**Kick-off: automatic fire water cannon for high halls**

Operators of warehouses, exhibition halls and atria have roofs too high for sprinklers to reach a fire in time. They want a roof-hung water cannon that notices a flame, aims itself, and calls for water without an operator. We expect to build 400 a year.

**Performance**
- 20 L/s at 0.8 MPa; waterway rated 1.6 MPa
- Throw of 45 m
- Aim through 360 degrees in bearing, and from 30 degrees above level to straight down
- From alarm to aimed: 60 s at most
- Hung 10 m up and parked, it must watch 95% of the floor within 30 m
- If power fails it holds its aim and can be aimed by hand; when power returns it knows where it points

**Installation**
- Hangs inlet-up from a flat-faced DN80 PN16 flange: 200 mm outside, eight 18 mm holes on 160 mm
- Mounting load 4,000 N
- In all positions it stays within 750 mm of the pipe's axis, 850 mm below the flange face and 200 mm above it
- 35 kg at most, for two fitters on a lift
- Supply: 24 V DC from the building's battery-backed fire supply, up to 28.8 V on charge, 10 A
- Site wiring: CAN, a live picture, a stop loop, and separate contacts for valve and pump, each 24 V, 2 A

**Environment**
Unheated, dusty halls with dew and frost. It may hang idle for years between tests, then must work at once on untreated water. Seals must be replaceable on site.

**Making it**
We have turning, milling, grinding, sheet metal and welding in house. Local suppliers offer castings of all usual kinds, forgings, mouldings, extrusions, heat treatment, coatings and electronics assembly.

---

**What the jet does to the machine**

At 0.8 MPa water leaves at √(2 × 800,000 / 1,000) = 40 m/s. A 26 mm orifice has 531 mm², so it passes 21.2 L/s before losses and an estimated 20 after them. The reaction is 21.2 × 40 = 850 N, and where it acts decides the layout.

The simplest layout is an elbow, a tilt joint beside it, and the gun beyond. With a 70 mm elbow radius and a joint 168 mm long, the jet then passes 238 mm from the pan axis and twists it with 850 × 0.238 = 202 N m. I would need a far larger drive just to stand still. Instead the water goes down through the pan joint, turns sideways, and comes back through a U-bend into the tilt joint. An outlet elbow then puts the jet line through both axes. The price is the U-bend and a tilt axis 120 mm forward of the pipe.

The reaction now loads bearings, not drives. At the tilt races it is an overturning moment of 850 × 0.14 = 119 N m. At the flange the worst is 850 × 0.246 = 209 N m, with the jet about 29 degrees up.

What remains for the tilt drive is weight. The gun with its sensors is an estimated 7.8 kg, plus 1 kg of water. Taken 0.3 m out, that is 26 N m. A jet 5 mm off line adds 4 N m.

**Two equal wet joints**

I make both swivels alike. At 1.6 MPa the water pushes each apart with 1.6 × π/4 × 80² = 8 kN. A plain thrust face at 47.5 mm radius and a friction of 0.1 would cost 38 N m. So each swivel has two rows of 36 stainless 8 mm balls on a 95 mm circle, running directly in hardened grooves: 8,000 / (72 × 0.71) = 157 N a ball. The balls enter by one window, and its plug also keys the race sleeve to the housing.

The spigot is a hollow bolt of 420 stainless. It clamps the worm wheel against the inlet or the outlet elbow. Three dogs on the wheel carry the torque, so no thread has to be timed. The spigot's thinnest ring, at the thread relief, is 71.8 over 65 mm, or 731 mm². Pressure and mounting load together, 12 kN, put 16 MPa there.

A 3.5 mm O-ring holds the water. Anything that passes it leaves by a weep hole, and a second ring guards races and gears. The water ring lies in an open rebate at the back, so removing four M8 screws frees the swivel and exposes it.

**Holding aim without power**

Spur or planetary gears would need a brake. A single-start worm with a lead angle of 4.1 degrees locks itself while friction stays above 0.07. I use module 2, 60 teeth and 74 mm centres, with a steel worm on a bronze wheel. A 24 V gearmotor gives 4.5 N m at 90 rpm, so each axis turns at 9 degrees/s. Its rated 60 N m needs a gear efficiency of only 60 / (4.5 × 60) = 0.22, which allows for old grease. After weight and jet error, tilt has about 30 N m left for seals and races.

Fresh grease cuts the other way: a stalled drive can reach 135 N m. That is 2,250 N along the worm. Its angular contact bearings then see about 1 kN static equivalent against a rating of 3.8 kN. A hexagon on the worm's free end serves for aiming by hand. A multi-turn absolute encoder on each motor keeps count through power cuts.

**A full turn, with stops and wires**

A fixed stop has width: with a 12 mm tab and 10 mm screw heads at 50 mm radius, pan would end at ±167 degrees. I let pan's stop ring slide 15.7 degrees each way, which moves the stops to ±183. The tilt ring is fixed. Both are laser-cut from hard wear plate.

A slip ring would have to surround the water pipe and stay reliable after years at rest. Since pan needs only one turn, I coil a flat lead like a clock spring between the pan cover and a lid on the inlet. Its 1,550 mm make nearly four turns and wind by half a turn either way. Both drives and the control box ride behind this coil, so their two conduits never flex. One signal lead crosses the tilt joint.

Five 0.14 mm² cores serve each supply pole. At 7.5 A the coil drops 2 × 1.55 × 0.0175 / 0.7 × 7.5 = 0.6 V. The 5 V modules accept 42 V, well above the charging voltage.

**Finding the flame**

An ultraviolet tube raises the alarm. The view of the one on the gun is partly blocked by the cannon itself when parked, and a tube under the control box alone would miss an estimated 8% of the floor. I fit both. Two infrared detectors look through crossed slits: the upright fan finds the bearing, the level one the elevation. A full sweep takes 360 / 9 = 40 s and a tilt scan 120 / 9 = 13 s. A bought camera under the barrel gives the picture.

**Making 400 a year**

Inlet, bends, housings, motor mounts and motor covers are sand cast in A356; this volume does not carry die-casting tools, and bronze would weigh three times as much. Pan elbow and return bend are cast separately, so each has a simple core, then welded on a centring lip. The tilt seat is machined after welding, square to the pan seat. Barrel, nozzle and gear covers are turned from 6061; the control box and the camera's clamp are laser-cut sheet.

The bends have 5 mm walls: 1.6 × 68 / (2 × 5) = 11 MPa. Waterway castings, barrel, nozzle body and tip are hard anodised on bores and threads too, which separates them from the stainless steel. A drip valve at the lowest run empties the bends. A pressure gauge beside it would keep water in its stem and in a port 20 mm below the bore, where it can freeze, so there is none.

The wheel's teeth wrap round the worm. A hob fed in radially would cut them, but hobbing is neither in house nor on the suppliers' list, so the teeth are ball-milled and polished, which is slower.

**Putting it together**

Each swivel is built on the bench with its inlet or elbow, then bolted to the welded bends and given its motor, tilt first. Barrel and nozzle follow, then sensors, camera and control box. Lids close last, when every lead is in its plug.

**Against the memo**

- 20 L/s at 0.8 MPa: not shown yet. Losses may take only 1.2 L/s; they are to be worked out and tested, and the orifice widened if need be.
- 1.6 MPa: wall stresses are low, with 20 MPa where the return bend thins to 3 mm at the weld lip, and A356 yields at about 80 MPa even as cast; each waterway is to be pressure tested.
- 45 m throw: to be tested. Straightener vanes and a long cone serve it.
- Aim: met, 360 degrees, 30 up and 90 down, with stops 3 degrees beyond.
- 60 s: one sweep and one scan take 53 s, provided that pan is parked at one end of its range and tilt starts at one end of its own. From 20 degrees below level, as drawn, tilt needs 50 / 9 = 6 s more, so the search order is to be worked out. A flame crosses the 3.4 degree slit in 0.38 s, so detection at that speed is to be tested, and so is the whole time with starts and reversals.
- 95% of the floor: an estimated 0.4% is hidden from both tubes; to be tested.
- Power failure: position memory met. A spanner on the worm aims it by hand, but also drives the motor's gearhead backwards; that effort is to be tested. Fresh grease leaves the self-locking little margin, so holding under jet vibration is to be tested; if it creeps, the motors need brakes.
- Flange: met, flat and 200 mm outside, with eight 18 mm holes on 160 mm. Mounting load: met; 4,000 N puts 2.9 MPa in the inlet's neck, or about 17 MPa with the water's 8 kN and the jet's 209 N m.
- Space: met. The nozzle's rim reaches 651 mm out (limit 750) and 121 mm above the flange face (200); the hanging conduit reaches 748 mm below it (850).
- 35 kg: the first estimate is 24 kg, but a sum of the pieces comes nearer 29 kg. Met on either, to be weighed.
- Supply: met at 24 V, with a 7.5 A fuse. Camera and limit switches are 24 V types and are to be tested at 28.8 V, as is the closed coil's warming.
- Site wiring: met; the coil's 20 cores carry all of it.
- Seals replaceable on site: met for both swivels' water seals. Some others need a swivel taken apart; how to do that on site is to be worked out.
- Frost, dust and dew: to be tested, as is a start on untreated water after long standing. The control box's lid screws enter it through open nuts, so they go in with thread sealant, which is renewed whenever the lid has been off.

Two margins are thin. The nozzle collar passes the tilt motor's cover by 4 mm, from which the casting tolerances are still to be taken. The tilt magnets give their switches an estimated 5.3 mT at one end of the range, where 5 is needed. At the stops, 3 degrees on, they give 9 or more. The encoders and hard stops back them up.

design.py (build123d, millimetres) builds the pieces and their assembly, and ends with product, the parts list, where each made piece names the folder of its shop programs. Its other words: bodies: what moves as one, the first standing still; joins: how the copies of a body hold; joints: a tree, each at 0 in the pose drawn; stops: copies that meet at the end of a range; couples: gears, screws, belts and cables; followers: pushed along until they touch; cables: drawn only; order: each copy with the way it comes from, and how far; show: about six seconds of the product at work; stands: false if it is held, hung or bolted down; mounted: what a wall, door or bench holds; pushed: stays until it is moved on; in_place: wound, tied or threaded where it sits; carries: the load of its use; yearly: how many are made in a year; spec: the ratings, loads, sizes and flows of such a product; drives: what moves each axis; tools: tool points with their payload. Part 1 of 3:

FILE: design.py
"""Automatic fire water cannon, 20 L/s at 0.8 MPa, hung inlet-up from a DN80 drop pipe.

Two equal worm-driven swivels carry the water through their centres. Both gear housings, both motors
and the control box ride on the pan link; one spigot is screwed into the inlet, the other into the gun.
"""
import math
from functools import cache

from build123d import *


# ---- Axes and links
pan_drop = 165  # flange face to the pan worm
tilt_drop, tilt_reach = 215, 120  # flange face down, and pan axis forward, to the tilt axis
tilt_side = 107  # jet line to the tilt worm
low_drop = 330  # flange face to the waterway's lowest centre line
pan_turn, drive_lean = 180, 15  # of the pan drive about its axis, and of the tilt drive about its own
aim = 20  # of the jet, below level
pan_range, tilt_up, tilt_down = 180, 30, 90
overrun = 3  # from each end of a range to its stop
loop_drop, pan_conduit_d, tilt_conduit_d, conduit_wall, fitting_h, fitting_grip = 738, 19, 25, 2.5, 30, 16
conduit_fullness = 1.25  # rounds the conduits' bends to three diameters or more
flange_z = loop_drop + pan_conduit_d / 2  # the hanging conduit is the lowest point

# ---- Waterway
bore_d, bend_bore, inlet_bore, pipe_d, neck_d, neck_cone = 65, 68, 80, 78, 80, 18
flange_d, flange_t, flange_pcd, flange_hole, flange_bolts = 200, 20, 160, 18, 8  # EN 1092 DN80 PN16
flange_gasket_t, flange_gasket_set, washer_t = 2, 1.6, 3  # full face between two flat flanges (type A); the bolts take 60 N m
drop_d, drop_wall, drop_length, pipe_hub_d, pipe_hub_h = 88.9, 4, 250, 128, 52  # DN80 site pipe
pan_bend_r, outlet_bend_r, return_leg, weld_bevel, cast_fillet = 70, 61, 12, 2.5, 4
edge_break = 1  # on the milled edges of the bends' flanges and bosses; wide enough for the scatter of their cast rims
weld_lip_d, weld_lip, weld_lip_play = 72, 3, 0.1  # centres the return bend and backs the weld's root
drain_y, drain_boss_d, drain_boss_h = -88, 28, 54  # an automatic drain empties the bends when the pressure is off
drain_thread, drain_pitch, drain_core = 13.157, 1.337, 11.6  # G1/4
lug_t, lug_x, lug_face, lug_top, lug_low = 14, -72, -44, -258, -332  # carries the box plate
lug_holes = [(-59, -272), (-59, -316)]

# ---- Screwed ends: M75 x 2 on spigots and barrel, G2 1/2 for the nozzle
pipe_thread, pipe_pitch, pipe_core = 75, 2, 72.9
hose_thread, hose_pitch, hose_core = 75.184, 2.309, 72.3
thread_length, relief_w, relief_d, fine_relief, nozzle_relief = 18, 4.15, 75.8, 2.65, 3.15
coat_room = 0.08  # off a male thread's pitch diameter, for each thread of the pair that is hard anodised
nose_d, nose_bore, male_length, socket_depth = 71.8, 72, 33, 35.4  # a 3 mm ring is squeezed to 2.4
socket_d, socket_length, socket_blend, dust_d, dust_length = 92, 35, 8, 88, 22
inlet_socket = 45  # longer, for it carries the coil lid
lock_d, lock_at, lock_length = 8, 27, 10  # M8 on the plain nose, so far from the socket's mouth
dog_w, dog_h, dog_play, dog_angles = 12, 4, 0.1, (0, 90, 180)  # the wheel drives its socket by three dogs, which fit one way only
notch_d, notch_depth, notches = 6, 6, 4  # a pin spanner draws the spigot tight from behind

# ---- Worm gear. A swivel's z points along its spigot, its y along the worm to the motor.
module, teeth, worm_pitch_d, backlash, pressure_angle = 2, 60, 28, 0.15, 20
wheel_pitch_d = module * teeth
centres = (wheel_pitch_d + worm_pitch_d) / 2
lead = math.pi * module
wheel_tip_d, wheel_w, hub_d, hub_z, land_d, wheel_play = wheel_pitch_d + 3 * module, 16, 90, 12, 80, 0.1
throat_r, root_r = worm_pitch_d / 2 - module, worm_pitch_d / 2 + 1.25 * module  # the wheel's tips and roots wrap round the worm's axis
web_r, web_hole, web_holes, web_clear = 49, 8, 24, 9.5  # lightening holes, left out near the tapped ones
trip_r, magnet_d, magnet_bore, magnet_h = 52.5, 8, 4.2, 5
tilt_leads, pan_lead = (8.5, 9.5), 10.8  # so many degrees before it, a magnet gives a switch its 5 mT; at the stop it gives 9 or more
stop_t, stop_inner, stop_play, stop_open, stop_fillet = 6, 56, 0.2, 70, 1  # the ring is open by stop_open each side of the worm
stop_tab_w, stop_tab_r, stop_tab_root = 12, 45.5, 3
stop_screw, stop_head, wheel_stop_r, floor_stop_r = 6, 10, 50, 60.5  # screw heads under the wheel meet its tab; two in the floor meet its ends
worm_tip_d, worm_root_d, worm_half, worm_neck_d, worm_shoulder_d, worm_shoulder = 31.6, 23, 19, 22, 17, 32
shaft_d, bearing_d, bearing_w, bearing_y, bearing_press = 12, 32, 10, 34, 0.01  # 7201 B, face to face, on m5 seats
shim_bore, shim_t, shim_play = 22, 0.5, 0.1  # DIN 988, picked to take out the worm's end play
clip_groove_d, clip_groove_w, clip_t = 33.7, 1.3, 1.2  # DIN 472, 32 x 1.2
clip_y = bearing_y + bearing_w + shim_t
clip_groove_y = clip_y + clip_t - clip_groove_w
worm_drive_end, worm_hex_end, worm_hex_from, worm_hex_af, shaft_play = 67, -60, -50, 10, 0.04
shaft_key, shaft_key_depth, worm_key_y, motor_key_y = (4, 4, 14), 2.5, 57, 78  # DIN 6885
coupling_d, coupling_y, coupling_length = 24, 48, 39

# ---- Ball races and seals
ball_d, ball_circle, balls, race_z = 8, 95, 36, (-26, -39)
race_r, race_shift = 4.1, 0.07  # under thrust the balls bear at 45 degrees
collar_d, collar_top, collar_low, waist_d, spigot_low, spigot_bore, spigot_flare = 94, -20, -45, 87, -63.5, 70, (8, 2)
sleeve_d, sleeve_bore, sleeve_top, sleeve_step, sleeve_low, sleeve_play = 108, 96, -19, -46, -64, 0.03
seal_play, seal_d, seal_w = 0.2, 85.7, 4.4  # the water seal lies in an open rebate, and is changed from behind
ring_groove_d, ring_groove_w, backup_z, weep_z = 83.8, 3.15, -50, -55  # what passes it runs out by the weep hole; a second ring shuts off the races
gallery_d, gallery_z, gallery_w, sleeve_weep, case_weep = 90, -57, 7.5, 3, 4
window_w, plug_play, plug_face, plug_seat, plug_relief = 10, 0.2, 49, 65, 0.25  # the balls go in by a window; its plug completes both races and keys the sleeve
plug_head_w, plug_head_t, plug_screw = 30, 5, 10
face_seal_r, face_seal_w, face_seal_depth, recess_play, recess_gap = 47.5, 4.8, 2.7, 0.16, 0.1
drain_w, drains = 3, 4  # the pan elbow's recess faces up: slots empty it and its seal groove into the bore

# ---- Gear housing and its cover
case_d, case_top, case_shoulder, case_back = 162, 27, -16, -61
case_neck_d, case_blend, case_floor, cavity_d, lip_d = 134, -24, -14.5, 132, 100
belt_r, belt_h, belt_from, belt_span = 76.5, 24, 95, 210  # a cored hollow in the wall
housing_pcd, housing_screws, joint_flange_t, joint_hub, flange_back_d, ears_d = 121, 4, 12, 22, 104, 142  # M8, from the elbow's side
cover_pcd, cover_first, ring_screws = 148, 24, 6
dowel_d, dowel_length, dowel_seat, dowel_angle, dowel_play = 5, 12, 7, 30, 0.1  # clocks a housing on its flange
tube_d, tube_end, boss_from, boss_face, boss_x, cast_stock = 46, -64, 40, 86, 10, 2.5
cap_thread, cap_pitch, cap_core, cap_tapped, cap_drilled = 35, 1.5, 33.5, 10, 13
cap_d, cap_flange, cap_h, cap_af, cap_length, cap_room, cap_relief_d, cap_floor = 42, 3, 10, 19, 7.5, 22, 32.8, -2
pilot_d, pilot_h, pilot_play, mount_screw = 38, 3, 0.08, 17.5
switch_x, switch_z, switch_gap, switch_d, switch_pitch, switch_length, switch_way = (22.5, 39), 14.5, 1, 8, 1, 60, 9.5
cover_t, cover_pilot, dust_groove_d, dust_groove_z, dust_groove_w = 6, 3, 92.2, 27, 3.15
cover_hollow, cover_web, cover_sink = (98, 124), 3.5, 11.2

# ---- Supply coil: a flat lead lies like a clock spring round the inlet, between the pan cover and a lid on the inlet
coil_d, coil_wall, coil_h, coil_gap, coil_notch = 161, 2, 14, 0.5, 12
coil_lid_t, coil_lid_bore, coil_hub_d, coil_hub_h = 2, 93.5, 112, 9
coil_set_d, coil_set_length, coil_set_z, coil_sets = 4, 12, 5.5, (60, 180, 300)
dimple_d, dimple_depth, dimple_point = 4.1, 1.7, 118  # the lid's set screws bear in drilled points
coil_from, coil_to, coil_turns, ribbon_t = -52, -66, 4, 2.2  # where its ends stand in the pan swivel; two ribbons lie on each other
coil_radii = (49, 61, 64, 67, 78)  # at mid range, turn by turn: 1550 of lead, where 1490 is wound tight at one stop and 1590 fills the rim at the other
end_h, end_neck_d, end_neck, end_play = 13.5, 11, 18, 0.5  # both ends are moulded onto the round lead
inner_end_r, inner_end_x, inner_end_w, inner_neck_r, inner_screw = 22, 37, 38, 52.5, (51, 13)
outer_end_t, outer_end_w, outer_screw = 7, 40, 9

# ---- Motor mount and cover. Their z is the swivel's y, and their centre lies beside the worm's.
hood_x, hood_w, hood_r, hood_ear_r, hood_screw = 62, 108, 34.5, 8, 47.5
mount_h, mount_floor, mount_wall, mount_rim, mount_draft, switch_seat, switch_spot = 40, 6, 4, 8, 1.5, 4.5, 18
seat_h, seat_w, seat_r, motor_screw, seat_sink = 14, 60, 5, 24.75, 5.5  # 60 square flange, M5 on 70
entry_x, entry_z, entry_w, entry_face, entry_thread = 4, 21, 30, 56, 20  # M20 x 1.5 conduit entry
gasket_t, gasket_set = 1.5, 1.25
hood_length, hood_wall, hood_flange, hood_edge, hood_crown = 156, 3.5, 7, 7, 300
rib_h, rib_w, rib_first, rib_pitch, ribs = 1.5, 9, 32, 30, 4
motor_d, motor_length, motor_flange_t = 52, 136, 5
encoder_d, encoder_length, encoder_pcd, encoder_ear_t = 36, 24, 44, 2

# ---- Gun: x runs along the jet from the tilt axis
socket_mouth = tilt_side - hub_z
barrel_d, barrel_end, barrel_throat, nozzle_bore, vane_seat, vane_t, vane_play = 80, 235, 64, 62, 100, 1.5, 0.6
nozzle_collar_d, nozzle_collar_end, nozzle_waist_from, nozzle_waist_end = 98, 272, 291, 368  # the collar passes the tilt motor's cover by 4
nozzle_flare_d, nozzle_flare_end, nozzle_seam, nozzle_mouth = 108, 438, 455, 528
guard_d, guard_bore, guard_thread, guard_pitch, guard_core, guard_grip = 116, 110, 104, 2, 101.9, 16
bell_from_d, bell_d = 72, 97
tip_thread, tip_pitch, tip_core, tip_nose_d, tip_grip, tip_length = 60, 1.5, 58.4, 58.1, 14, 24
tip_inlet, orifice_d, tip_cone, tip_end, tip_end_d, tip_af, tip_flats = 52, 26, 92, 468, 41.5, 36, 14  # a fixed solid jet; a socket spanner fits its hexagon
collar_holes = 4  # the nozzle screw goes into the one that ends uppermost, and flush set screws blank the others
pad_y, pad_from, pad_end, pad_half, pad_holes, pad_z = 50, 53, 84, 21, (61, 75), -13
pad_pins, pad_pin_z, pin_d, pin_length, pin_seat, pin_play = (58, 79), -4.5, 4, 10, 6, 0.03  # dowels line up box and lid with the jet

# ---- Sensor box: its x is the gun's y, its y the gun's z, and it opens along the jet
sensor_top, sensor_w, sensor_h, sensor_depth, sensor_r = 0, 72, 138, 44, 6
room_w, room_h, room_y, room_r, ledge_z, post_w, post_h, sensor_floor = 62, 102, -4, 6.5, 28.5, 13, 11, 4
lid_t, lid_screw, sensor_grip = 6, (29, 64.5), 17
foam_t, foam_set, foam_h, foam_r = 3, 2, 112, 1  # the gasket lies in a rebate, and the lid seats on the metal at both ends
side_gland, low_gland, gland_z, gland_thread, gland_pitch = 0, 10, 20, 12, 1.5
eyes, slit_turns, eye_h = ((-14, 23), (14, 23)), (90, 0), 4.6  # upright for pan, level for tilt
mask_size, mask_h, mask_seat, mask_play = (32, 12, 3), 10, 2, 0.1
slit_w, slit_r, slit_through = 0.6, 15, 0.6  # a sawn fan, 94 degrees wide and 3.4 thick
eye_window, eye_opening, window_t, window_play = (34, 10), (30, 6), 2, 0.2
uv_at, uv_d, uv_hole, uv_dome_h, uv_leads = (0, -25), 20, 17, 32, 2.5  # the tube stands out in a dome
sensor_board, sensor_board_holes = (59, 99, 6), (22.5, 45)

# ---- Camera and its bracket
clamp_x, clamp_w, clamp_t, clamp_r, clamp_wrap, clamp_top, clamp_hole = 176, 36, 3, 3, 70, 60, (9, 54)
rail_length, rail_from, rail_end, rail_r, rail_hole = 108, 49, 69, 3, (44, 60)
arm_t, arm_w, arm_knee, arm_drop, arm_end, arm_holes, arm_hole_z = 10, 14, 250, 91, 345, (316, 337), 122
foot_from, foot_length, foot_w, foot_t, foot_holes = 292, 100, 25, 3, (302, 382)  # stock angle 25 x 25 x 3
camera_x, camera_length, camera_d, camera_drop, camera_y, camera_flat, lens_d = 282, 146, 108, 190, 9, 52, 76
camera_waist, camera_cap_d, camera_cap_t, camera_cap_x, camera_cap_angle = 103, 25, 3, 73, -125
camera_thread, camera_pitch, camera_screw = 6.35, 1.27, 9.5  # 1/4-20 UNC x 3/8

# ---- Control box: its z points from the back wall to the lid
box_x, box_back, box_drop = -258, -14, 355
box_w, box_h, box_depth, box_t, box_r, corner_gap = 164, 264, 108, 1.5, 1.5, 0.2
lid_rim, lid_play, lid_seal_t, lid_seal_set, lid_seal_w, lid_seal_r, lid_seal_over = 26, 2.1, 6, 4, 8, 2, 1.9
rim_break = 0.5  # on the outer edge of the lid's rim
lid_screw_y, lid_screw_z = 100, 95  # the clinch nuts stand outside the box, and space the lid
front_entry, low_entry = (-60, 88), (62, 30)
supply_entry, signal_entry = (-35, 112), (35, 112)
box_nuts = [(x, y) for x in (-35, 45) for y in (-70, 60)]
board_size, board_holes, board_t, standoff_h, standoff_d = (140, 96, 3), (65, 43), 1.6, 12, 4.2
controller_y, driver_y = 38, -64
uv_entry, uv_standoff_h = (-50, 66), 16  # a second tube hangs under the box, and watches what the gun hides from the first
uv_board, uv_board_holes, uv_board_tube = (52, 56, 3), (21, 23), (0, 6)
holder_d, holder_t, holder_bore, holder_length, holder_pitch, holder_relief_d, holder_seal_t = 28, 4, 13, 9, 1.5, 17.7, 1.5
plate_t, plate_top, plate_low, plate_edge, plate_margin, plate_r = 5, -222, -466, -76, 14, 5
tab_t, tab_w, tab_reach = 3, 32, 44  # holds the supply socket
tab_bolt = 2  # the flange bolt that holds the tab
supply_d, plug_drop, plug_reach = 8, 24, 32  # the supply lead and its angled plug

# Headers on the boards: length, width and height with the plug, and their centres
field_plug, axis_plug, link_plug, signal_plug, camera_plug, uv_plug = (47, 8, 22), (40, 8, 22), (46, 8, 15), (27, 6, 11), (12, 6, 11), (10, 6, 11)
field_at, pan_at, tilt_at, driver_link_at = (-30, 40), (32, -40), (-30, -40), (32, 40)
controller_link_at, controller_signal_at, controller_uv_at = (32, -38), (35, 30), (-58, 10)
sensor_signal_at, sensor_camera_at, uv_plug_at = (-10, 3), (10, -9), (0, 20)

tap_drill = {3: 2.5, 4: 3.3, 5: 4.2, 6: 5, 8: 6.8}
counterbore = {5: 9.5}
clear = {3: 3.4, 4: 4.5, 5: 5.5, 6: 6.6, 8: 9}
clinch = {5: (6.4, 8.7, 2), 6: (8.7, 11, 4)}  # hole, body, height
blind = {3: (7.5, 8.5), 4: (8, 9.5), 5: (9.5, 11), 6: (11.5, 13), 8: (16, 18)}  # depths of thread and hole
UP, DOWN = (Align.CENTER, Align.CENTER, Align.MIN), (Align.CENTER, Align.CENTER, Align.MAX)


# ---- Features that many pieces share
def chamfered(points):
    """A contour of (diameter, z), in which a third number breaks that corner."""
    out = []
    for k, (d, z, *size) in enumerate(points):
        for other in (points[k - 1], points[(k + 1) % len(points)]) if size else ():
            share = size[0] / math.hypot((other[0] - d) / 2, other[1] - z)
            out.append((d + (other[0] - d) * share, z + (other[1] - z) * share))
        out += [] if size else [(d, z)]
    return out


def turn(points, plane=Plane.XY, mode=Mode.ADD):
    """Revolves a contour about the plane's normal."""
    with BuildSketch(Plane(plane.origin, plane.x_dir, -plane.y_dir)) as section:
        with BuildLine():
            Polyline([(d / 2, z) for d, z in chamfered(points)], close=True)
        make_face()
    revolve(section.sketch, Axis(plane.origin, plane.z_dir), mode=mode)


def groove(d0, d1, z, width, plane=Plane.XY):
    turn([(d0, z), (d1, z), (d1, z + width), (d0, z + width)], plane, Mode.SUBTRACT)


def hole(d, depth):
    Cylinder(d / 2, depth, align=DOWN, mode=Mode.SUBTRACT)


def tapped(d):
    hole(d, blind[d][0])
    hole(tap_drill[d], blind[d][1])


def keyway(key, depth, d, z):
    """The pocket of a round-ended key in the +x side of a shaft."""
    with BuildSketch(facing((d / 2 - depth, 0, z), (1, 0, 0), (0, 0, 1))) as pocket:
        SlotOverall(key[2], key[0])
    extrude(pocket.sketch, depth + 1, mode=Mode.SUBTRACT)


def hexagon(af, z, height, mode=Mode.ADD):
    with BuildSketch(Plane.XY.offset(z)) as sketch:
        RegularPolygon(af / 2, 6, major_radius=False)
    extrude(sketch.sketch, height, mode=mode)


def tube(path, d, mode=Mode.ADD):
    with BuildSketch(Plane(path @ 0, z_dir=path % 0)) as section:
        Circle(d / 2)
    sweep(section.sketch, path, mode=mode)


def blend(part, r=cast_fillet):
    """Rounds the corner where the last feature met the casting."""
    fillet(part.edges(Select.NEW), r)


def facing(origin, normal, along=None):
    return Plane(origin=origin, x_dir=along, z_dir=normal)


def square(half_x, half_y=None, centre=(0, 0)):
    return [(centre[0] + sx * half_x, centre[1] + sy * (half_y or half_x)) for sx, sy in ((1, 1), (-1, 1), (-1, -1), (1, -1))]


def polar(r, angle):
    return r * math.cos(math.radians(angle)), r * math.sin(math.radians(angle))


def circle(d, count, first=0):
    return [polar(d / 2, first + 360 * k / count) for k in range(count)]


def male_end(z, way, thread=pipe_thread):
    """From a shoulder at z: the thread, then the plain nose that takes lock screws and seal."""
    return [(thread, z), (thread, z + way * (thread_length - 1.7)), (nose_d, z + way * thread_length), (nose_d, z + way * male_length, 0.3)]


def socket_pilot(core):
    start = thread_length + relief_w
    return [(core, start), (nose_bore, start + (core - nose_bore) / 2), (nose_bore, socket_depth)]


def socket(plane, thread=pipe_thread, core=pipe_core):
    """Cuts a screwed socket, from its mouth along the plane's normal: thread, relief, and the bore that guides the nose."""
    turn([(0, 0), (thread + 1.5, 0), (thread, 0.75), (thread, thread_length), (core, thread_length), *socket_pilot(core), (0, socket_depth)], plane, Mode.SUBTRACT)
    groove(bore_d, relief_d, thread_length, relief_w, plane)


dust_seat = [(pipe_thread, 0), (dust_d, 0, 1), (dust_d, dust_length), (socket_d + 2, dust_length + 1.5)]


def dogs(width, z, height, mode=Mode.ADD):
    """Three bars from the axis outward: the dogs of a wheel, or their notches."""
    with Locations((0, 0, z)):
        for angle in dog_angles:
            Box(hub_d / 2 + 1, width, height, (0, 0, angle), (Align.MIN, Align.CENTER, Align.MIN), mode)


@cache
def dog_notches():
    with BuildPart() as part:
        dogs(dog_w + dog_play, 0, dog_h + 2 * dog_play)
    return part.part


def finish_socket(plane, swivel=True):
    """A cast socket: its thread and two lock screw holes; at a swivel, the dust ring's seat and the notches for the wheel's dogs."""
    socket(plane)
    if swivel:
        turn([*dust_seat, (socket_d + 2, -1), (pipe_thread, -1)], plane, Mode.SUBTRACT)
        add(plane * dog_notches(), mode=Mode.SUBTRACT)
    with Locations(*[plane * Pos(0, s * (socket_d / 2 + 1), lock_at) * Rot(-90 * s, 0, 0) for s in (1, -1)]):
        hole(lock_d, (socket_d - bore_d) / 2)


def reamed(d, depth):
    hole(d, depth)
    hole(round(d - 0.2, 1), depth + 1)


recess = case_back - sleeve_low + recess_gap
hub_slope = [(flange_back_d + 3, -joint_flange_t - 2), (flange_back_d - 3, -joint_flange_t - 5)]  # the cut of the flange's back ends in it, and leaves a blunt edge
joint_flange = [(0, 0), (ears_d + 2, 0), (ears_d + 2, -joint_flange_t - 1), *hub_slope, (pipe_d + 8, -joint_hub + 4.5), (pipe_d - 6, -joint_hub), (0, -joint_hub)]
return_span = math.hypot(tilt_reach, low_drop - tilt_drop)
return_angle = math.degrees(math.atan2(low_drop - tilt_drop, tilt_reach))
return_first = return_angle + drive_lean


def dowel_at(first=0):
    return circle(housing_pcd, 1, first + dowel_angle)[0]


def flange_screws(turned=0):
    """They straddle the bend, so a housing that is turned on its flange has them that much earlier."""
    return circle(housing_pcd, housing_screws, 180 / housing_screws - turned)


@cache
def flange_rim():
    """A prism of the flange's outline, which swells round the four screws."""
    with BuildPart() as part:
        with BuildSketch():
            Circle(case_neck_d / 2)
            with Locations(*flange_screws()):
                Circle((ears_d - housing_pcd) / 2)
            make_hull()
        extrude(amount=joint_hub + 1, both=True)
    return part.part


@cache
def flange_blank():
    with BuildPart() as part:
        turn(joint_flange)
        add(flange_rim(), mode=Mode.INTERSECT)
    return part.part


def break_rims(part, planes):
    """Chamfers the outline of the flat face that lies in each plane, round its origin."""
    rims = [min(part.faces().filter_by(plane), key=lambda f: (f.outer_wire().bounding_box().center() - plane.origin).length).outer_wire() for plane in planes]
    chamfer([edge for rim in rims for edge in rim.edges()], edge_break)


def flange_face(part, plane, first):
    """The seat of a gear housing: pilot recess, seal groove, dowel hole, four screw holes and a flat back for their heads."""
    d = sleeve_d + recess_play
    turn([(0, 0), (d + 1, 0), (d, -0.5), (d, -recess), (0, -recess)], plane, Mode.SUBTRACT)
    groove(2 * face_seal_r - face_seal_w, 2 * face_seal_r + face_seal_w, -recess - face_seal_depth, face_seal_depth, plane)
    groove(flange_back_d, ears_d + 2, -joint_flange_t - 6, 6, plane)
    break_rims(part, [plane, plane.offset(-joint_flange_t)])
    with Locations(*[plane * Pos(p) for p in flange_screws()]):
        hole(clear[8], joint_flange_t)
    with Locations(plane * Pos(dowel_at(first))):
        reamed(dowel_d, dowel_seat)


def weld_end(plane):
    turn([(pipe_d - 2 * weld_bevel, 0), (pipe_d + 2, 0), (pipe_d + 2, -weld_bevel - 1)], plane, Mode.SUBTRACT)


# ---- Swivel
housing_outside = [(0, case_top), (case_d - 1.2, case_top), (case_d, 0), (case_d - 0.8, case_shoulder), (case_neck_d + 1.4, case_blend), (case_neck_d, case_back), (0, case_back)]
housing_cavity = [(cavity_d + 1.6, case_top), (cavity_d, case_top - 0.8), (cavity_d, case_floor), (lip_d, case_floor), (lip_d, sleeve_top)]
housing_seat = [(sleeve_d + 1, case_back), (sleeve_d, case_back + 1.5), (sleeve_d, sleeve_top), (lip_d, sleeve_top)]
window_z, window_h = sum(race_z) / 2, race_z[0] - race_z[1] + window_w
plug_screws = [(s * plug_screw, window_z) for s in (1, -1)]
housing_holes = [flange_screws(turned) for turned in (pan_turn, return_first)]  # one set for each flange
cover_screws = circle(cover_pcd, ring_screws, cover_first)

# The tilt ring is fixed between its floor screws. The pan ring slides between them, so that pan stops after a whole turn.
ranges = [(-pan_range - overrun, pan_range + overrun), (-tilt_up - aim - overrun, tilt_down - aim + overrun)]
tab_met = 180 - math.degrees(math.asin((stop_tab_w + stop_head) / 2 / wheel_stop_r))
end_met = stop_open - math.degrees(math.asin(stop_head / 2 / floor_stop_r))
lost_motion = ranges[0][1] - tab_met
floor_stops = [[polar(floor_stop_r, s * angle) for s in (1, -1)] for angle in (end_met - lost_motion, end_met - 0.1)]
wheel_stops = [[polar(wheel_stop_r, 0)], [polar(wheel_stop_r, s * tab_met - end) for s, end in zip((-1, 1), ranges[1])]]
# Each end of a range has its switch. Tilt has a magnet for each; pan's one magnet comes round from either side, and its end is the farther switch.
switch_tips = [math.sqrt((trip_r + magnet_d / 2 + switch_gap) ** 2 - (x - switch_d / 2) ** 2) - boss_face for x in switch_x]
switch_angles = [math.degrees(math.atan2(tip + boss_face, x)) for x, tip in zip(switch_x, switch_tips)]
trips = [[polar(trip_r, switch_angles[0] - pan_lead + pan_range)],
         [polar(trip_r, switch_angles[0] + tilt_leads[0] + tilt_up + aim), polar(trip_r, switch_angles[1] - tilt_leads[1] - tilt_down + aim)]]


def worm_plane(y, way=1):
    return facing((centres, y, 0), (0, way, 0), (1, 0, 0))


def window_plane(y):
    return facing((0, y, window_z), (0, 1, 0), (0, 0, 1))


def ball_window(y):
    """The slot through which the balls go in, from y outward."""
    with BuildSketch(window_plane(y)) as slot:
        SlotOverall(window_h, window_w)
    extrude(slot.sketch, case_d / 2 - y, mode=Mode.SUBTRACT)


@cache
def housing_blank():
    """Gear case, worm tube and motor boss, with stock on both ends of the tube."""
    with BuildPart() as part:
        turn(housing_outside)
        with BuildSketch():
            with Locations((boss_x, boss_from)):
                RectangleRounded(centres + tube_d / 2 + 1.5 - boss_x, boss_face + cast_stock - boss_from, cast_fillet, align=Align.MIN)
        extrude(amount=tube_d / 2 + 0.5, both=True, taper=1.5)
        blend(part, 3)
        with Locations(worm_plane(tube_end - cast_stock)):
            Cylinder(tube_d / 2, boss_face - tube_end - 20, align=UP)
    return part.part


def housing_belt():
    with BuildPart() as part:
        with BuildSketch(Plane.XZ.rotated((0, 0, belt_from))):
            with Locations((belt_r, 0)):
                RectangleRounded(20, belt_h, 3, align=(Align.MAX, Align.CENTER))
        revolve(axis=Axis.Z, revolution_arc=belt_span)
    return part.part


def make_gear_housing():
    with BuildPart() as part:
        add(housing_blank())
        turn([(0, case_top), *housing_cavity, *housing_seat[-2::-1], (0, case_back)], mode=Mode.SUBTRACT)
        add(housing_belt(), mode=Mode.SUBTRACT)
        with Locations(*[(x, y, case_top) for x, y in cover_screws]):
            tapped(5)
        with Locations(*[(x, y, case_floor) for pair in floor_stops for x, y in pair]):
            tapped(stop_screw)
        with Locations(*[facing((x, y, case_back), (0, 0, -1)) for holes in housing_holes for x, y in holes]):
            tapped(8)
        with Locations(facing((*dowel_at(), case_back), (0, 0, -1))):
            hole(dowel_d + dowel_play, dowel_seat)
        motor_face, cap_face = worm_plane(boss_face), worm_plane(tube_end, -1)
        with Locations(motor_face):
            Box(case_d, case_d, 10, align=UP, mode=Mode.SUBTRACT)
            hole(bearing_d, boss_face - tube_end)
            with Locations(*square(mount_screw)):
                tapped(5)
        turn([(0, 0), (pilot_d + 1, 0), (pilot_d, -0.5), (pilot_d, -pilot_h - 0.5), (0, -pilot_h - 0.5)], motor_face, Mode.SUBTRACT)
        with Locations(cap_face):
            Cylinder(tube_d / 2 + 1, 5, align=UP, mode=Mode.SUBTRACT)
            hole(cap_thread, cap_tapped)
            hole(cap_core, cap_drilled)
        for way in (1, -1):
            groove(0, clip_groove_d, clip_groove_y, clip_groove_w, worm_plane(0, way))
        with Locations(*[facing((x, boss_face, switch_z), (0, 1, 0)) for x in switch_x]):
            hole(switch_way, 42)
        ball_window(sleeve_d / 2 - 1)
        with BuildSketch(window_plane(plug_seat)):
            RectangleRounded(window_h + 1, plug_head_w + 1, window_w / 2)
        extrude(amount=boss_face - plug_seat, mode=Mode.SUBTRACT)
        with Locations(*[facing((x, plug_seat, z), (0, 1, 0)) for x, z in plug_screws]):
            tapped(4)
        with Locations(facing((0, sleeve_d / 2 - 1, weep_z), (0, -1, 0))):
            hole(case_weep, case_d)
        with Locations(facing((centres + tube_d / 2, 0, 0), (1, 0, 0))):
            hole(6, 10)  # grease nipple
    return part.part


sleeve_outside = [(sleeve_bore, sleeve_top), (sleeve_d - 1, sleeve_top), (sleeve_d - sleeve_play, sleeve_top - 1.5), (sleeve_d - sleeve_play, sleeve_low, 0.5), (land_d, sleeve_low)]
sleeve_inside = [(sleeve_bore + 1, sleeve_top), (sleeve_bore, sleeve_top - 0.5), (sleeve_bore, sleeve_step), (land_d + 1.2, sleeve_step), (land_d, sleeve_step - 1), (land_d, sleeve_low + seal_w)]
seal_rebate = [(seal_d + 0.6, sleeve_low), (seal_d, sleeve_low + 0.6), (seal_d, sleeve_low + seal_w), (land_d - 1, sleeve_low + seal_w)]


def races(side, relief=0):
    """Both ball grooves: side is -1 on the spigot and 1 in the sleeve."""
    with Locations(*[(0, 0, z) for z in race_z]):
        Torus(ball_circle / 2 - side * race_shift, race_r + relief, mode=Mode.SUBTRACT)


def make_race_sleeve():
    with BuildPart() as part:
        turn([*sleeve_outside[1:-1], *seal_rebate[:-1], *sleeve_inside[::-1]])
        races(1)
        for z in (backup_z, weep_z):
            groove(bore_d, ring_groove_d, z - ring_groove_w / 2, ring_groove_w)
        groove(gallery_d, sleeve_d + 1, gallery_z, gallery_w)
        ball_window(ball_circle / 2 - 2)
        with Locations(facing((0, sleeve_d / 2, weep_z), (0, 1, 0))):
            hole(sleeve_weep, (sleeve_d - land_d) / 2)
    return part.part


def make_ball_plug():
    """It stands as in its swivel. Its tracks lie back from the sleeve's on floor and flanks, so that it is never proud and carries no load."""
    with BuildPart() as part:
        with BuildSketch(window_plane(plug_face)):
            SlotOverall(window_h - plug_play, window_w - plug_play)
        extrude(amount=plug_seat - plug_face)
        with BuildSketch(window_plane(plug_seat)):
            RectangleRounded(window_h, plug_head_w, window_w / 2)
        extrude(amount=plug_head_t)
        races(1, plug_relief)
        with Locations(*[facing((x, plug_seat + plug_head_t, z), (0, 1, 0)) for x, z in plug_screws]):
            hole(clear[4], plug_head_t)
    return part.part


spigot_top, spigot_step = hub_z + male_length, hub_z - 0.5  # its step stays clear of the socket
spigot_upper = [(bore_d, spigot_top), *male_end(hub_z, 1)[:0:-1], (pipe_thread, spigot_step), (land_d - wheel_play, spigot_step, 0.5), (land_d - wheel_play, -wheel_w / 2), (waist_d, -wheel_w / 2, 0.5), (waist_d, collar_top + 3), (collar_d, collar_top)]
spigot_inside = [(spigot_bore, spigot_low), (spigot_bore, spigot_flare[1]), (bore_d, spigot_flare[0])]
spigot_lower = [(spigot_bore, spigot_low), (land_d - 1.2, spigot_low), (land_d - seal_play, spigot_low + 0.8), (land_d - seal_play, collar_low), (collar_d, collar_low, 0.5), (collar_d, collar_top)]


def make_spigot():
    """A hollow bolt: it clamps the wheel to the socket, and carries none of the drive's torque."""
    with BuildPart() as part:
        turn([*spigot_upper, *spigot_lower[-2::-1], *spigot_inside[1:]])
        groove(nose_d, pipe_thread + 1, spigot_step, relief_w)
        races(-1)
        with Locations(*[(x, y, spigot_low + notch_depth) for x, y in circle(bend_bore, notches)]):
            hole(notch_d, notch_depth)
    return part.part


wheel_outside = [(land_d, hub_z + dog_h), (hub_d, hub_z + dog_h, 0.5), (hub_d, wheel_w / 2), (wheel_tip_d, wheel_w / 2), (wheel_tip_d, -wheel_w / 2), (land_d, -wheel_w / 2)]
wheel_inside = [(land_d + 1, hub_z + dog_h), (land_d, hub_z + dog_h - 0.5), (land_d, 0.8 - wheel_w / 2), (land_d + 1.6, -wheel_w / 2)]
web_places = [p for p in circle(2 * web_r, web_holes) if all(math.dist(p, q) > web_clear for axis in trips + wheel_stops for q in axis)]


def wheel_gap(z):
    """A tooth gap's section at height z: two involutes that roll on the worm's section there, so that the flanks touch along a line."""
    pitch_r, worm_r, involute = wheel_pitch_d / 2, worm_pitch_d / 2, lambda a: math.tan(a) - a
    reach, slope = math.hypot(worm_r, z), math.tan(math.radians(pressure_angle))
    half, middle = lead / 4 + backlash / 2 - (reach - worm_r) * slope, module / 2 * math.atan(z / worm_r)
    root, out = centres - math.sqrt(root_r ** 2 - z ** 2), wheel_tip_d / 2 + 0.3
    flanks = []
    for side in (-1, 1):
        lean = math.atan(slope * worm_r / reach + side * module / 2 * z / reach ** 2)
        angle = lambda r: (middle + side * half) / pitch_r + side * (involute(math.acos(pitch_r * math.cos(lean) / r)) - involute(lean))
        flanks.append([(*polar(r, math.degrees(angle(r))), z) for r in (root, (root + out) / 2, out)])
    right, left = flanks
    return Face(Wire([Edge.make_three_point_arc(*right), Edge.make_line(right[-1], left[-1]), Edge.make_three_point_arc(*left[::-1]), Edge.make_line(left[0], right[0])]))


def make_worm_wheel():
    gap = loft([wheel_gap(k * (wheel_w / 4 + 0.1)) for k in range(-2, 3)])
    with BuildPart() as part:
        turn([*wheel_outside[1:-1], *wheel_inside[::-1]])
        Torus(centres, throat_r, mode=Mode.SUBTRACT)
        with BuildSketch(Plane.XY.offset(hub_z)):
            Circle(hub_d)
            for angle in dog_angles:
                Rectangle(hub_d, dog_w, angle, (Align.MIN, Align.CENTER), Mode.SUBTRACT)
        extrude(amount=dog_h, mode=Mode.SUBTRACT)
        for d, places in ((4, trips), (stop_screw, wheel_stops), (web_hole, [web_places])):
            with Locations(*[(x, y, wheel_w / 2) for axis in places for x, y in axis]):
                hole(d, wheel_w)
        with PolarLocations(0, teeth, 180 / teeth):
            add(gap, mode=Mode.SUBTRACT)
    return part.part


def make_stop_ring():
    """It bears a stalled drive with 380 MPa beside the tab, a third of its yield."""
    with BuildPart() as part:
        with BuildSketch() as outline:
            Circle(cavity_d / 2 - stop_play)
            Circle(stop_inner, mode=Mode.SUBTRACT)
            Polygon((0, 0), polar(cavity_d, -stop_open), (cavity_d, 0), polar(cavity_d, stop_open), align=None, mode=Mode.SUBTRACT)
            with Locations((-stop_tab_r, 0)):
                Rectangle(floor_stop_r - stop_tab_r, stop_tab_w, align=(Align.MAX, Align.CENTER))
            fillet(outline.vertices().filter_by(lambda v: v.X > 0 or abs(v.X + stop_tab_r) < 1), stop_fillet)
            fillet(outline.vertices().filter_by(lambda v: abs(v.X + stop_inner) < 1 and abs(v.Y) > 1), stop_tab_root)
        extrude(amount=stop_t)
    return part.part


def worm_end(way, end):
    """From one end of the worm to its thread: shaft, bearing seat, shoulder and neck."""
    seat_end = way * (bearing_y + bearing_w + 1)
    return [(0, end), (shaft_d - shaft_play, end, 0.5), (shaft_d - shaft_play, seat_end + way), (shaft_d + bearing_press, seat_end), (shaft_d + bearing_press, way * bearing_y), (worm_shoulder_d, way * bearing_y),
            (worm_shoulder_d, way * (worm_shoulder + 1)), (worm_neck_d, way * (worm_shoulder - 1.5)), (worm_neck_d, way * (worm_half + 3)), (worm_tip_d, way * (worm_half - 2))]


def worm_gap(d):
    """The width between the worm's flanks at that diameter."""
    return lead / 2 + (d - worm_pitch_d) * math.tan(math.radians(pressure_angle))


def make_worm():
    first = -4.5 * lead
    with BuildSketch(Plane.XZ) as gap:
        Polygon([(d / 2, first + s * worm_gap(d) / 2) for d, s in ((worm_root_d, -1), (worm_tip_d + 1, -1), (worm_tip_d + 1, 1), (worm_root_d, 1))], align=None)
    one_turn = sweep(gap.sketch, Helix(lead, lead, worm_pitch_d / 2, (0, 0, first)), is_frenet=True)
    with BuildPart() as part:
        turn([*worm_end(1, worm_drive_end), *worm_end(-1, worm_hex_end)[::-1]], facing((0, 0, 0), (0, 0, 1), (0, 1, 0)))
        for k in range(9):
            add(Pos(0, 0, k * lead) * one_turn, mode=Mode.SUBTRACT)
        keyway(shaft_key, shaft_key_depth, shaft_d, worm_key_y)
        with BuildSketch(Plane.XY.offset(worm_hex_end)):
            Circle(shaft_d)
            RegularPolygon(worm_hex_af / 2, 6, major_radius=False, mode=Mode.SUBTRACT)
        extrude(amount=worm_hex_from - worm_hex_end, mode=Mode.SUBTRACT)  # for a spanner, when the power is off
    return part.part


cover_outside = [(dust_d, -cover_pilot), (cavity_d - 0.1, -cover_pilot, 0.5), (cavity_d - 0.1, 0), (case_d - 1, 0, 0.3), (case_d - 1, cover_t, 1.5), (dust_d, cover_t)]
cover_inside = [(dust_d + 1.6, -cover_pilot), (dust_d + 0.6, 0.5 - cover_pilot), (dust_d + 0.6, cover_t - 0.5), (dust_d + 1.6, cover_t)]


def cover_plate(outside):
    turn([*outside[1:-1], *cover_inside[::-1]])
    groove(dust_d, dust_groove_d, dust_groove_z - case_top, dust_groove_w)
    groove(*cover_hollow, -cover_pilot, cover_pilot + cover_t - cover_web)
    with Locations(*[(x, y, cover_t) for x, y in cover_screws]):
        hole(clear[5], cover_t)


def make_gear_cover():
    with BuildPart() as part:
        cover_plate(cover_outside)
    return part.part


def radial(r, z, angles):
    """Planes that face outward from the axis."""
    return [facing((*polar(r, angle), z), (*polar(1, angle), 0)) for angle in angles]


rim_d, rim_top = coil_d + 2 * coil_wall, cover_t + coil_h
pan_cover_outside = [*cover_outside[:3], (rim_d, 0, 1.5), (rim_d, rim_top, 0.3), (coil_d, rim_top), (coil_d, cover_t), cover_outside[-1]]
rim_notches = (90, -90, coil_to)  # two for the lock screws, which also drain the room, and one for the lead
rim_holes = radial(rim_d / 2, cover_t + coil_h / 2, (coil_to - outer_screw, coil_to + outer_screw))


def make_pan_cover():
    """The pan swivel's gear cover, with a rim round the supply coil. The coil slides over its screws, so they are sunk."""
    with BuildPart() as part:
        cover_plate(pan_cover_outside)
        with Locations(*[(x, y, cover_t) for x, y in cover_screws]):
            Cone(0, cover_sink / 2, cover_sink / 2, align=DOWN, mode=Mode.SUBTRACT)
        with Locations((0, 0, cover_t)):
            for angle in rim_notches:
                Box(rim_d, coil_notch, coil_h, (0, 0, angle), (Align.MIN, Align.CENTER, Align.MIN), Mode.SUBTRACT)
        with Locations(*rim_holes):
            hole(clear[3], 2 * coil_wall)
    return part.part


coil_lid_z = case_top + rim_top + coil_gap
coil_lid_outside = [(coil_lid_bore, 0), (rim_d, 0, 0.3), (rim_d, coil_lid_t, 0.3), (coil_hub_d, coil_lid_t), (coil_hub_d, coil_hub_h, 0.5), (coil_lid_bore, coil_hub_h)]
coil_lid_inside = [(coil_lid_bore + 1, 0), (coil_lid_bore, 0.5), (coil_lid_bore, coil_hub_h)]
coil_set_planes = radial(coil_hub_d / 2, coil_set_z, coil_sets)
inner_screws = [polar(inner_screw[0], s * inner_screw[1]) for s in (1, -1)]


def make_coil_lid():
    """It stands still on the inlet, just clear of the pan cover's rim, and carries the coil's inner end."""
    with BuildPart() as part:
        turn([*coil_lid_outside[1:-1], *coil_lid_inside[::-1]])
        with BuildSketch():
            with Locations((inner_neck_r / 2, 0)):
                SlotCenterToCenter(inner_neck_r, end_neck_d + end_play)
        extrude(amount=coil_hub_h, mode=Mode.SUBTRACT)
        with Locations(*[(x, y, coil_hub_h) for x, y in inner_screws]):
            hole(clear[3], coil_hub_h)
        with Locations(*coil_set_planes):
            hole(coil_set_d, coil_set_length)
    return part.part


cap_outside = [(0, -cap_length), (cap_thread, -cap_length, 1), (cap_thread, 0), (cap_d, 0), (cap_d, cap_flange, 0.5), (0, cap_flange)]


def make_override_cap():
    with BuildPart() as part:
        turn(cap_outside)
        hexagon(cap_af, cap_flange, cap_h - cap_flange)
        groove(cap_relief_d, cap_thread + 1, -fine_relief, fine_relief)
        with Locations((0, 0, cap_floor)):
            hole(cap_room, cap_length + cap_floor)
    return part.part


# ---- Motor mount and cover
motor_x = centres - hood_x
hood_body = hood_w - 2 * rib_h
hood_room = hood_body - 2 * hood_wall
mount_switches = [(x - hood_x, -switch_z) for x in switch_x]


def hood_outline(w, rotation=0):
    RectangleRounded(w, w, hood_r - (hood_w - w) / 2, rotation)


@cache
def mount_blank():
    """The tray's outside, with stock on floor, rim and conduit boss."""
    with BuildPart() as part:
        with BuildSketch(Plane.XY.offset(mount_h + 2)):
            RectangleRounded(hood_w + 0.4, hood_w + 0.4, hood_ear_r)
        extrude(amount=-mount_rim - 2, taper=mount_draft)
        with BuildSketch(Plane.XY.offset(mount_h - mount_rim)):
            hood_outline(hood_room + 2 * mount_wall)
        extrude(amount=mount_rim - mount_h - pilot_h - 2, taper=mount_draft)
        with BuildSketch(Plane.XY.offset(mount_h + 2)):
            with Locations((entry_x, entry_face - 6)):
                RectangleRounded(entry_w + 2, 18, 2)
        extrude(amount=-mount_h - 4 - pilot_h, taper=mount_draft)
    return part.part


@cache
def mount_pocket():
    """The room in the tray, round the motor's seat."""
    with BuildPart() as part:
        with BuildSketch(Plane.XY.offset(mount_h + 2)):
            hood_outline(hood_room)
        extrude(amount=mount_floor - mount_h - 2, taper=mount_draft)
        with BuildSketch(Plane.XY.offset(mount_floor)):
            with Locations((motor_x, 0)):
                RectangleRounded(seat_w + 0.5, seat_w + 0.5, seat_r)
        extrude(amount=seat_h + 2 - mount_floor, taper=mount_draft, mode=Mode.SUBTRACT)
        fillet(part.edges().group_by(Axis.Z)[0], 2)
    return part.part


def make_motor_mount():
    with BuildPart() as part:
        add(mount_blank())
        add(mount_pocket(), mode=Mode.SUBTRACT)
        with Locations((0, entry_face, 0)):
            Box(2 * hood_w, 2 * hood_w, mount_h, align=(Align.CENTER, Align.MAX, Align.MIN), mode=Mode.INTERSECT)
        axis = Plane.XY.move(Pos(motor_x, 0, 0))
        turn([(0, 0), (pilot_d - pilot_play, 0), (pilot_d - pilot_play, -pilot_h, 0.5), (0, -pilot_h)], axis)
        with Locations((motor_x, 0, seat_h)):
            Box(seat_w + 1, seat_w + 1, 3, align=UP, mode=Mode.SUBTRACT)
            with Locations(*square(motor_screw)):
                tapped(5)
            with Locations(*square(mount_screw)):
                hole(clear[5], seat_h)
                hole(counterbore[5], seat_sink)
        turn([(0, seat_h), (bearing_d + 1, seat_h), (bearing_d, seat_h - 0.5), (bearing_d, -pilot_h), (0, -pilot_h)], axis, Mode.SUBTRACT)
        with Locations(*[(x, y, switch_seat) for x, y in mount_switches]):
            Cylinder(switch_spot / 2, mount_h, align=UP, mode=Mode.SUBTRACT)
            hole(switch_d, switch_seat)
        with Locations(*[(x, y, mount_h) for x, y in square(hood_screw)]):
            hole(4, mount_rim)
        with Locations(facing((entry_x, entry_face, entry_z), (0, 1, 0))):
            hole(entry_thread, 12)
    return part.part


def make_motor_gasket():
    with BuildPart() as part:
        with BuildSketch():
            RectangleRounded(hood_w, hood_w, hood_ear_r)
            RectangleRounded(hood_room, hood_room, hood_r - (hood_w - hood_room) / 2, mode=Mode.SUBTRACT)
            with Locations(*square(hood_screw)):
                Circle(clear[4] / 2, mode=Mode.SUBTRACT)
        extrude(amount=gasket_t)
    return part.part


hood_holes = circle(2 * math.sqrt(2) * hood_screw, 4)


def crowned(w, start, top, edge):
    with BuildPart() as part:
        with BuildSketch(Plane.XY.offset(start)):
            hood_outline(w, 45)
        extrude(amount=top + 1 - start)
        with Locations((0, 0, top - hood_crown)):
            Sphere(hood_crown, rotation=(0, 90, 0), mode=Mode.INTERSECT)
        fillet(part.faces().sort_by(Axis.Z)[-1].edges(), edge)
    return part.part


@cache
def hood_blank():
    """The ribbed body of the motor cover. It stands on a corner, so that its flanks draw from the sand."""
    with BuildPart() as rib:
        with BuildSketch():
            hood_outline(hood_w, 45)
        extrude(amount=rib_w)
        chamfer([e for f in rib.faces().filter_by(Plane.XY) for e in f.edges()], rib_h + 0.5)
    with BuildPart() as part:
        add(crowned(hood_body, 0, hood_length, hood_edge))
        with Locations(*[(0, 0, rib_first + k * rib_pitch) for k in range(ribs)]):
            add(rib.part)
    return part.part


def hood_inside(start=0):
    return crowned(hood_room, start, hood_length - hood_wall, hood_edge - hood_wall)


def make_motor_cover():
    with BuildPart() as part:
        add(hood_blank())
        with BuildSketch():
            RectangleRounded(hood_w, hood_w, hood_ear_r, 45)
            with Locations(*hood_holes):
                Circle(clear[4] / 2, mode=Mode.SUBTRACT)
        extrude(amount=hood_flange)
        add(hood_inside(), mode=Mode.SUBTRACT)
    return part.part


# ---- Waterway
inlet_mouth = hub_z - pan_drop
inlet_plane = Plane.XY.offset(inlet_mouth).rotated((0, 0, pan_turn))
inlet_flange = [(0, 0), (flange_d, 0, 1), (flange_d, -flange_t, 1), (neck_d + 28, -flange_t)]
inlet_neck = [(neck_d + 8, -flange_t - 7), (neck_d, -flange_t - neck_cone), (neck_d, inlet_mouth + inlet_socket + socket_blend), (socket_d, inlet_mouth + inlet_socket), (socket_d, inlet_mouth), (0, inlet_mouth)]
inlet_inside = [(inlet_bore, 0), (bend_bore, -flange_t - neck_cone), (bend_bore, inlet_mouth + socket_length + 2 * socket_blend), (bore_d, inlet_mouth + socket_length + socket_blend), (bore_d, inlet_mouth)]
flange_holes = circle(flange_pcd, flange_bolts, 180 / flange_bolts)
washer_holes = flange_holes[:tab_bolt] + flange_holes[tab_bolt + 1:]  # under the other head lies the socket tab
dimples = radial(socket_d / 2, coil_lid_z + coil_set_z - pan_drop, [pan_turn + coil_from + angle for angle in coil_sets])


def make_inlet():
    with BuildPart() as part:
        turn([*inlet_flange[1:], *inlet_neck[:-1], *inlet_inside[::-1]])
        finish_socket(inlet_plane)
        for plane in dimples:
            turn([(0, 0), (dimple_d, 0), (dimple_d, -dimple_depth), (0, -dimple_depth - dimple_d / 2 / math.tan(math.radians(dimple_point / 2)))], plane, Mode.SUBTRACT)
        with Locations(*flange_holes):
            hole(flange_hole, flange_t)
    return part.part


elbow_top = case_back - pan_drop  # the pan elbow's own origin, below the flange face
elbow_low = -low_drop - elbow_top
weld_y = case_back - tilt_side
elbow_weld = facing((0, weld_y, elbow_low), (0, -1, 0))

drain_port = facing((0, drain_y, elbow_low - drain_boss_h), (0, 0, -1))


def elbow_path(past=0):
    with BuildLine(Plane.YZ) as path:
        FilletPolyline((0, past), (0, elbow_low), (weld_y - past, elbow_low), radius=pan_bend_r)
    return path.wire()


@cache
def elbow_blank():
    with BuildPart() as part:
        tube(elbow_path(), pipe_d)
        add(flange_blank())
        blend(part)
        with Locations(drain_port):
            Cylinder(drain_boss_d / 2, drain_boss_h - 20, align=DOWN)
        blend(part)
        with BuildSketch(Plane.YZ):
            with Locations((box_back - lug_t / 2 + 1, (lug_top + lug_low) / 2 - elbow_top)):
                RectangleRounded(lug_t + 5, lug_top - lug_low + 3, 4)
        extrude(amount=lug_x, taper=1.2)
        blend(part)
    return part.part


def make_pan_elbow():
    with BuildPart() as part:
        add(elbow_blank())
        tube(elbow_path(1), bend_bore, Mode.SUBTRACT)
        flange_face(part, Plane.XY, pan_turn)
        with BuildSketch(Plane.XY.offset(-recess)):
            with PolarLocations(face_seal_r, drains):
                Rectangle(face_seal_r - bore_d / 2, drain_w, align=(Align.MAX, Align.CENTER))
        extrude(amount=-face_seal_depth, mode=Mode.SUBTRACT)
        weld_end(elbow_weld)
        turn([(bend_bore, 0), (weld_lip_d, 0), (weld_lip_d, weld_lip), (bend_bore, weld_lip)], elbow_weld)
        with Locations((lug_face, box_back, (lug_top + lug_low) / 2 - elbow_top)):
            Box(40, 6, lug_top - lug_low + 6, align=(Align.MAX, Align.MIN, Align.CENTER), mode=Mode.SUBTRACT)
        with Locations(*[facing((x, box_back, z - elbow_top), (0, 1, 0)) for x, z in lug_holes]):
            hole(8, lug_t + 2)
        with Locations(drain_port):
            hole(drain_thread, drain_boss_h - 25)
        break_rims(part, [drain_port])
    return part.part


return_flange, return_weld = facing((0, 0, 0), (0, 1, 0), (1, 0, 0)), facing((-return_span, 0, 0), (0, 1, 0))


def return_path(past=0):
    with BuildLine() as path:
        Line((0, past), (0, -return_leg))
        ThreePointArc((0, -return_leg), (-return_span / 2, -return_leg - return_span / 2), (-return_span, -return_leg))
        Line((-return_span, -return_leg), (-return_span, past))
    return path.wire()


@cache
def return_blank():
    with BuildPart() as part:
        tube(return_path(), pipe_d)
        add(return_flange * flange_blank())
        blend(part)
    return part.part


def make_return_bend():
    with BuildPart() as part:
        add(return_blank())
        tube(return_path(1), bend_bore, Mode.SUBTRACT)
        flange_face(part, return_flange, return_first)
        weld_end(return_weld)
        with Locations(return_weld):
            hole(weld_lip_d + weld_lip_play, weld_lip + 2 * weld_lip_play)
    return part.part


outlet_in = facing((0, -socket_mouth, 0), (0, 1, 0), Vector(1, 0, 0).rotate(Axis.Y, drive_lean - aim))
outlet_out = facing((socket_mouth, 0, 0), (-1, 0, 0), (0, 1, 0))


def outlet_path(past=0):
    with BuildLine() as path:
        FilletPolyline((0, -socket_mouth - past), (0, 0), (socket_mouth + past, 0), radius=outlet_bend_r)
    return path.wire()


@cache
def outlet_blank():
    with BuildPart() as part:
        tube(outlet_path(), pipe_d)
        for plane in (outlet_in, outlet_out):
            turn([(0, 0), (socket_d, 0), (socket_d, socket_length), (pipe_d - 6, socket_length + socket_blend + 3), (0, socket_length + socket_blend + 3)], plane)
            blend(part)
        with BuildSketch():
            with Locations((pad_from, pad_y + cast_stock)):
                RectangleRounded(pad_end - pad_from, 28, 2, align=(Align.MIN, Align.MAX))
        extrude(amount=pad_half, both=True, taper=1.5)
    return part.part


def make_outlet_elbow():
    with BuildPart() as part:
        add(outlet_blank())
        tube(outlet_path(1), bore_d, Mode.SUBTRACT)
        finish_socket(outlet_in)
        finish_socket(outlet_out, swivel=False)
        with Locations(facing((pad_from, pad_y, 0), (0, 1, 0))):
            Box(socket_d, socket_d, 5, align=UP, mode=Mode.SUBTRACT)
        with Locations(*[facing((x, pad_y, pad_z), (0, 1, 0)) for x in pad_holes]):
            tapped(5)
        with Locations(*[facing((x, pad_y, pad_pin_z), (0, 1, 0)) for x in pad_pins]):
            reamed(pin_d, pin_seat)
    return part.part


# ---- Barrel and nozzle, each along its own z as measured from the tilt axis
barrel_from, barrel_to = socket_mouth - male_length, barrel_end + male_length
barrel_rear = [(barrel_throat, barrel_from), *male_end(socket_mouth, -1)[::-1], (barrel_d, socket_mouth, 0.5), (barrel_d, socket_mouth + 40)]
barrel_front = [(bore_d, barrel_to), *male_end(barrel_end, 1, hose_thread)[::-1], (barrel_d, barrel_end, 0.5), (barrel_d, socket_mouth + 40)]
barrel_inside = [(bore_d, barrel_to), (bore_d, barrel_to - vane_seat), (barrel_throat, barrel_to - vane_seat)]
vane_length, vane_w = vane_seat + socket_depth - male_length - vane_play, bore_d - 0.3


def make_barrel():
    with BuildPart() as part:
        turn([*barrel_rear[:-1], *barrel_front[-2::-1], *barrel_inside[1:]])
        for z in (socket_mouth - relief_w, barrel_end):
            groove(nose_d, barrel_d, z, relief_w)
    return part.part


def make_vane():
    """Two of them slot together into a cross that takes the swirl out of the water."""
    with BuildPart() as part:
        with BuildSketch():
            Rectangle(vane_length, vane_w)
            Rectangle(vane_length / 2, vane_t + 0.15, align=(Align.MIN, Align.CENTER), mode=Mode.SUBTRACT)
        extrude(amount=vane_t)
    return part.part


nozzle_end, tip_floor = nozzle_seam + guard_grip, nozzle_waist_end - tip_length - 2.4
nozzle_plane = Plane.XY.offset(barrel_end)
nozzle_collar = [(barrel_d, barrel_end), (nozzle_collar_d, barrel_end, 2), (nozzle_collar_d, nozzle_collar_end)]
nozzle_outside = [(bell_d, nozzle_end), (guard_thread, nozzle_end, 1.5), (guard_thread, nozzle_seam), (nozzle_flare_d, nozzle_seam, 0.3), (nozzle_flare_d, nozzle_flare_end),
                  (barrel_d, nozzle_waist_end), (barrel_d, nozzle_waist_from), (nozzle_collar_d, nozzle_collar_end)]
nozzle_bell = [(bell_d, nozzle_end), (bell_d, nozzle_flare_end), (bell_from_d, nozzle_waist_end), (tip_thread + 1, nozzle_waist_end), (tip_thread, nozzle_waist_end - 0.5),
               (tip_thread, nozzle_waist_end - tip_grip), (tip_core, nozzle_waist_end - tip_grip), (tip_core, tip_floor), (tip_inlet, tip_floor)]
nozzle_throat = [(nozzle_bore, barrel_end + socket_depth), (nozzle_bore, tip_floor - 20), (tip_inlet, tip_floor - 4), (tip_inlet, tip_floor)]
collar_planes = [facing((x, y, barrel_end + lock_at), (x, y, 0)) for x, y in circle(nozzle_collar_d, collar_holes, 180)]


def make_nozzle_body():
    with BuildPart() as part:
        turn([(nozzle_bore, barrel_end), *nozzle_collar[1:], *nozzle_outside[-2::-1], *nozzle_bell[1:], *nozzle_throat[-2::-1]])
        socket(nozzle_plane, hose_thread, hose_core)
        groove(guard_thread - 3, guard_thread + 1, nozzle_seam, nozzle_relief)
        groove(tip_inlet, tip_thread + 0.6, nozzle_waist_end - tip_grip - nozzle_relief, nozzle_relief)
        with Locations(*collar_planes):
            hole(lock_d, 20)
    return part.part


tip_from = nozzle_waist_end - tip_length
tip_rear = [(tip_inlet, tip_from), (tip_nose_d, tip_from, 0.3), (tip_nose_d, nozzle_waist_end - tip_grip), (tip_thread, nozzle_waist_end - tip_grip + 1.2), (tip_thread, nozzle_waist_end), (tip_thread + 5, nozzle_waist_end, 0.3), (tip_thread + 5, nozzle_waist_end + 12)]
tip_front = [(orifice_d, tip_end), (tip_end_d, tip_end, 1), (tip_end_d, tip_from + tip_cone), (tip_inlet + 2, nozzle_waist_end + 18), (tip_thread + 5, nozzle_waist_end + 12)]
tip_inside = [(tip_inlet, tip_from), (orifice_d, tip_from + tip_cone), (orifice_d, tip_end)]


def make_nozzle_tip():
    with BuildPart() as part:
        turn([*tip_rear, *tip_front[-2::-1], tip_inside[1]])
        groove(tip_nose_d, tip_thread + 1, nozzle_waist_end - fine_relief, fine_relief)
        with BuildSketch(Plane.XY.offset(tip_end)):
            Circle(tip_end_d)
            RegularPolygon(tip_af / 2, 6, major_radius=False, mode=Mode.SUBTRACT)
        extrude(amount=-tip_flats, mode=Mode.SUBTRACT)
    return part.part


guard_outside = [(guard_bore, nozzle_mouth), (guard_d, nozzle_mouth, 2), (guard_d, nozzle_seam + 8), (nozzle_flare_d + 2, nozzle_seam)]
guard_inside = [(guard_bore + 1.5, nozzle_mouth), (guard_bore, nozzle_mouth - 0.75), (guard_bore, nozzle_end + guard_bore - guard_thread), (guard_thread, nozzle_end), (guard_thread, nozzle_seam)]


def make_nozzle_guard():
    with BuildPart() as part:
        turn([*guard_outside[1:], *guard_inside[::-1]])
    return part.part


# ---- Sensor box
sensor_centre = sensor_top - sensor_h / 2
sensor_screws = [(pad_z - sensor_centre, x - pad_from) for x in pad_holes]
sensor_board_screws = square(*sensor_board_holes, (0, room_y))
sensor_pins = [(pad_pin_z - sensor_centre, x - pad_from) for x in pad_pins]
lid_pins = [(0, s * lid_screw[1]) for s in (1, -1)]
sensor_rooms = [(room_w, room_h, ledge_z), (room_w, room_h - 2 * post_h, sensor_floor), (room_w - 2 * post_w, room_h, sensor_floor)]  # they leave four posts for the board
slit_z = slit_r - slit_through - mask_h  # the centre of the slit's arc, above the mask


def make_sensor_box():
    with BuildPart() as part:
        with BuildSketch():
            RectangleRounded(sensor_w, sensor_h, sensor_r)
        extrude(amount=sensor_depth)
        for width, height, z in sensor_rooms:
            with BuildSketch(Plane.XY.offset(z)):
                with Locations((0, room_y)):
                    RectangleRounded(width, height, room_r)
            extrude(amount=sensor_depth, mode=Mode.SUBTRACT)
        with Locations((0, room_y, sensor_depth)):
            Box(sensor_w, foam_h, foam_set, align=DOWN, mode=Mode.SUBTRACT)
        with Locations(*[(x, y, sensor_depth) for x, y in square(*lid_screw)]):
            tapped(4)
        with Locations(*[(x, y, sensor_depth) for x, y in lid_pins]):
            reamed(pin_d, pin_seat)
        with Locations(*[facing((-sensor_w / 2, y, z), (-1, 0, 0)) for y, z in sensor_pins]):
            reamed(pin_d + pin_play, pin_seat)
        with Locations(*[(x, y, ledge_z) for x, y in sensor_board_screws]):
            tapped(3)
        with Locations(*[facing((sensor_w / 2, y, z), (1, 0, 0)) for y, z in sensor_screws]):
            hole(clear[5], sensor_w)
            hole(counterbore[5], sensor_w - sensor_grip)
        with Locations(facing((sensor_w / 2, side_gland, gland_z), (1, 0, 0)), facing((low_gland, -sensor_h / 2, gland_z), (0, -1, 0))):
            hole(gland_thread, 20)
    return part.part


def at_eyes(z):
    return Locations(*[Pos(x, y, z) * Rot(0, 0, angle) for (x, y), angle in zip(eyes, slit_turns)])


def sensor_lid_blank():
    with BuildSketch() as blank:
        RectangleRounded(sensor_w, sensor_h, sensor_r)
        with at_eyes(0):
            SlotOverall(*eye_opening, mode=Mode.SUBTRACT)
        with Locations(uv_at):
            Circle(uv_hole / 2, mode=Mode.SUBTRACT)
    return blank.sketch
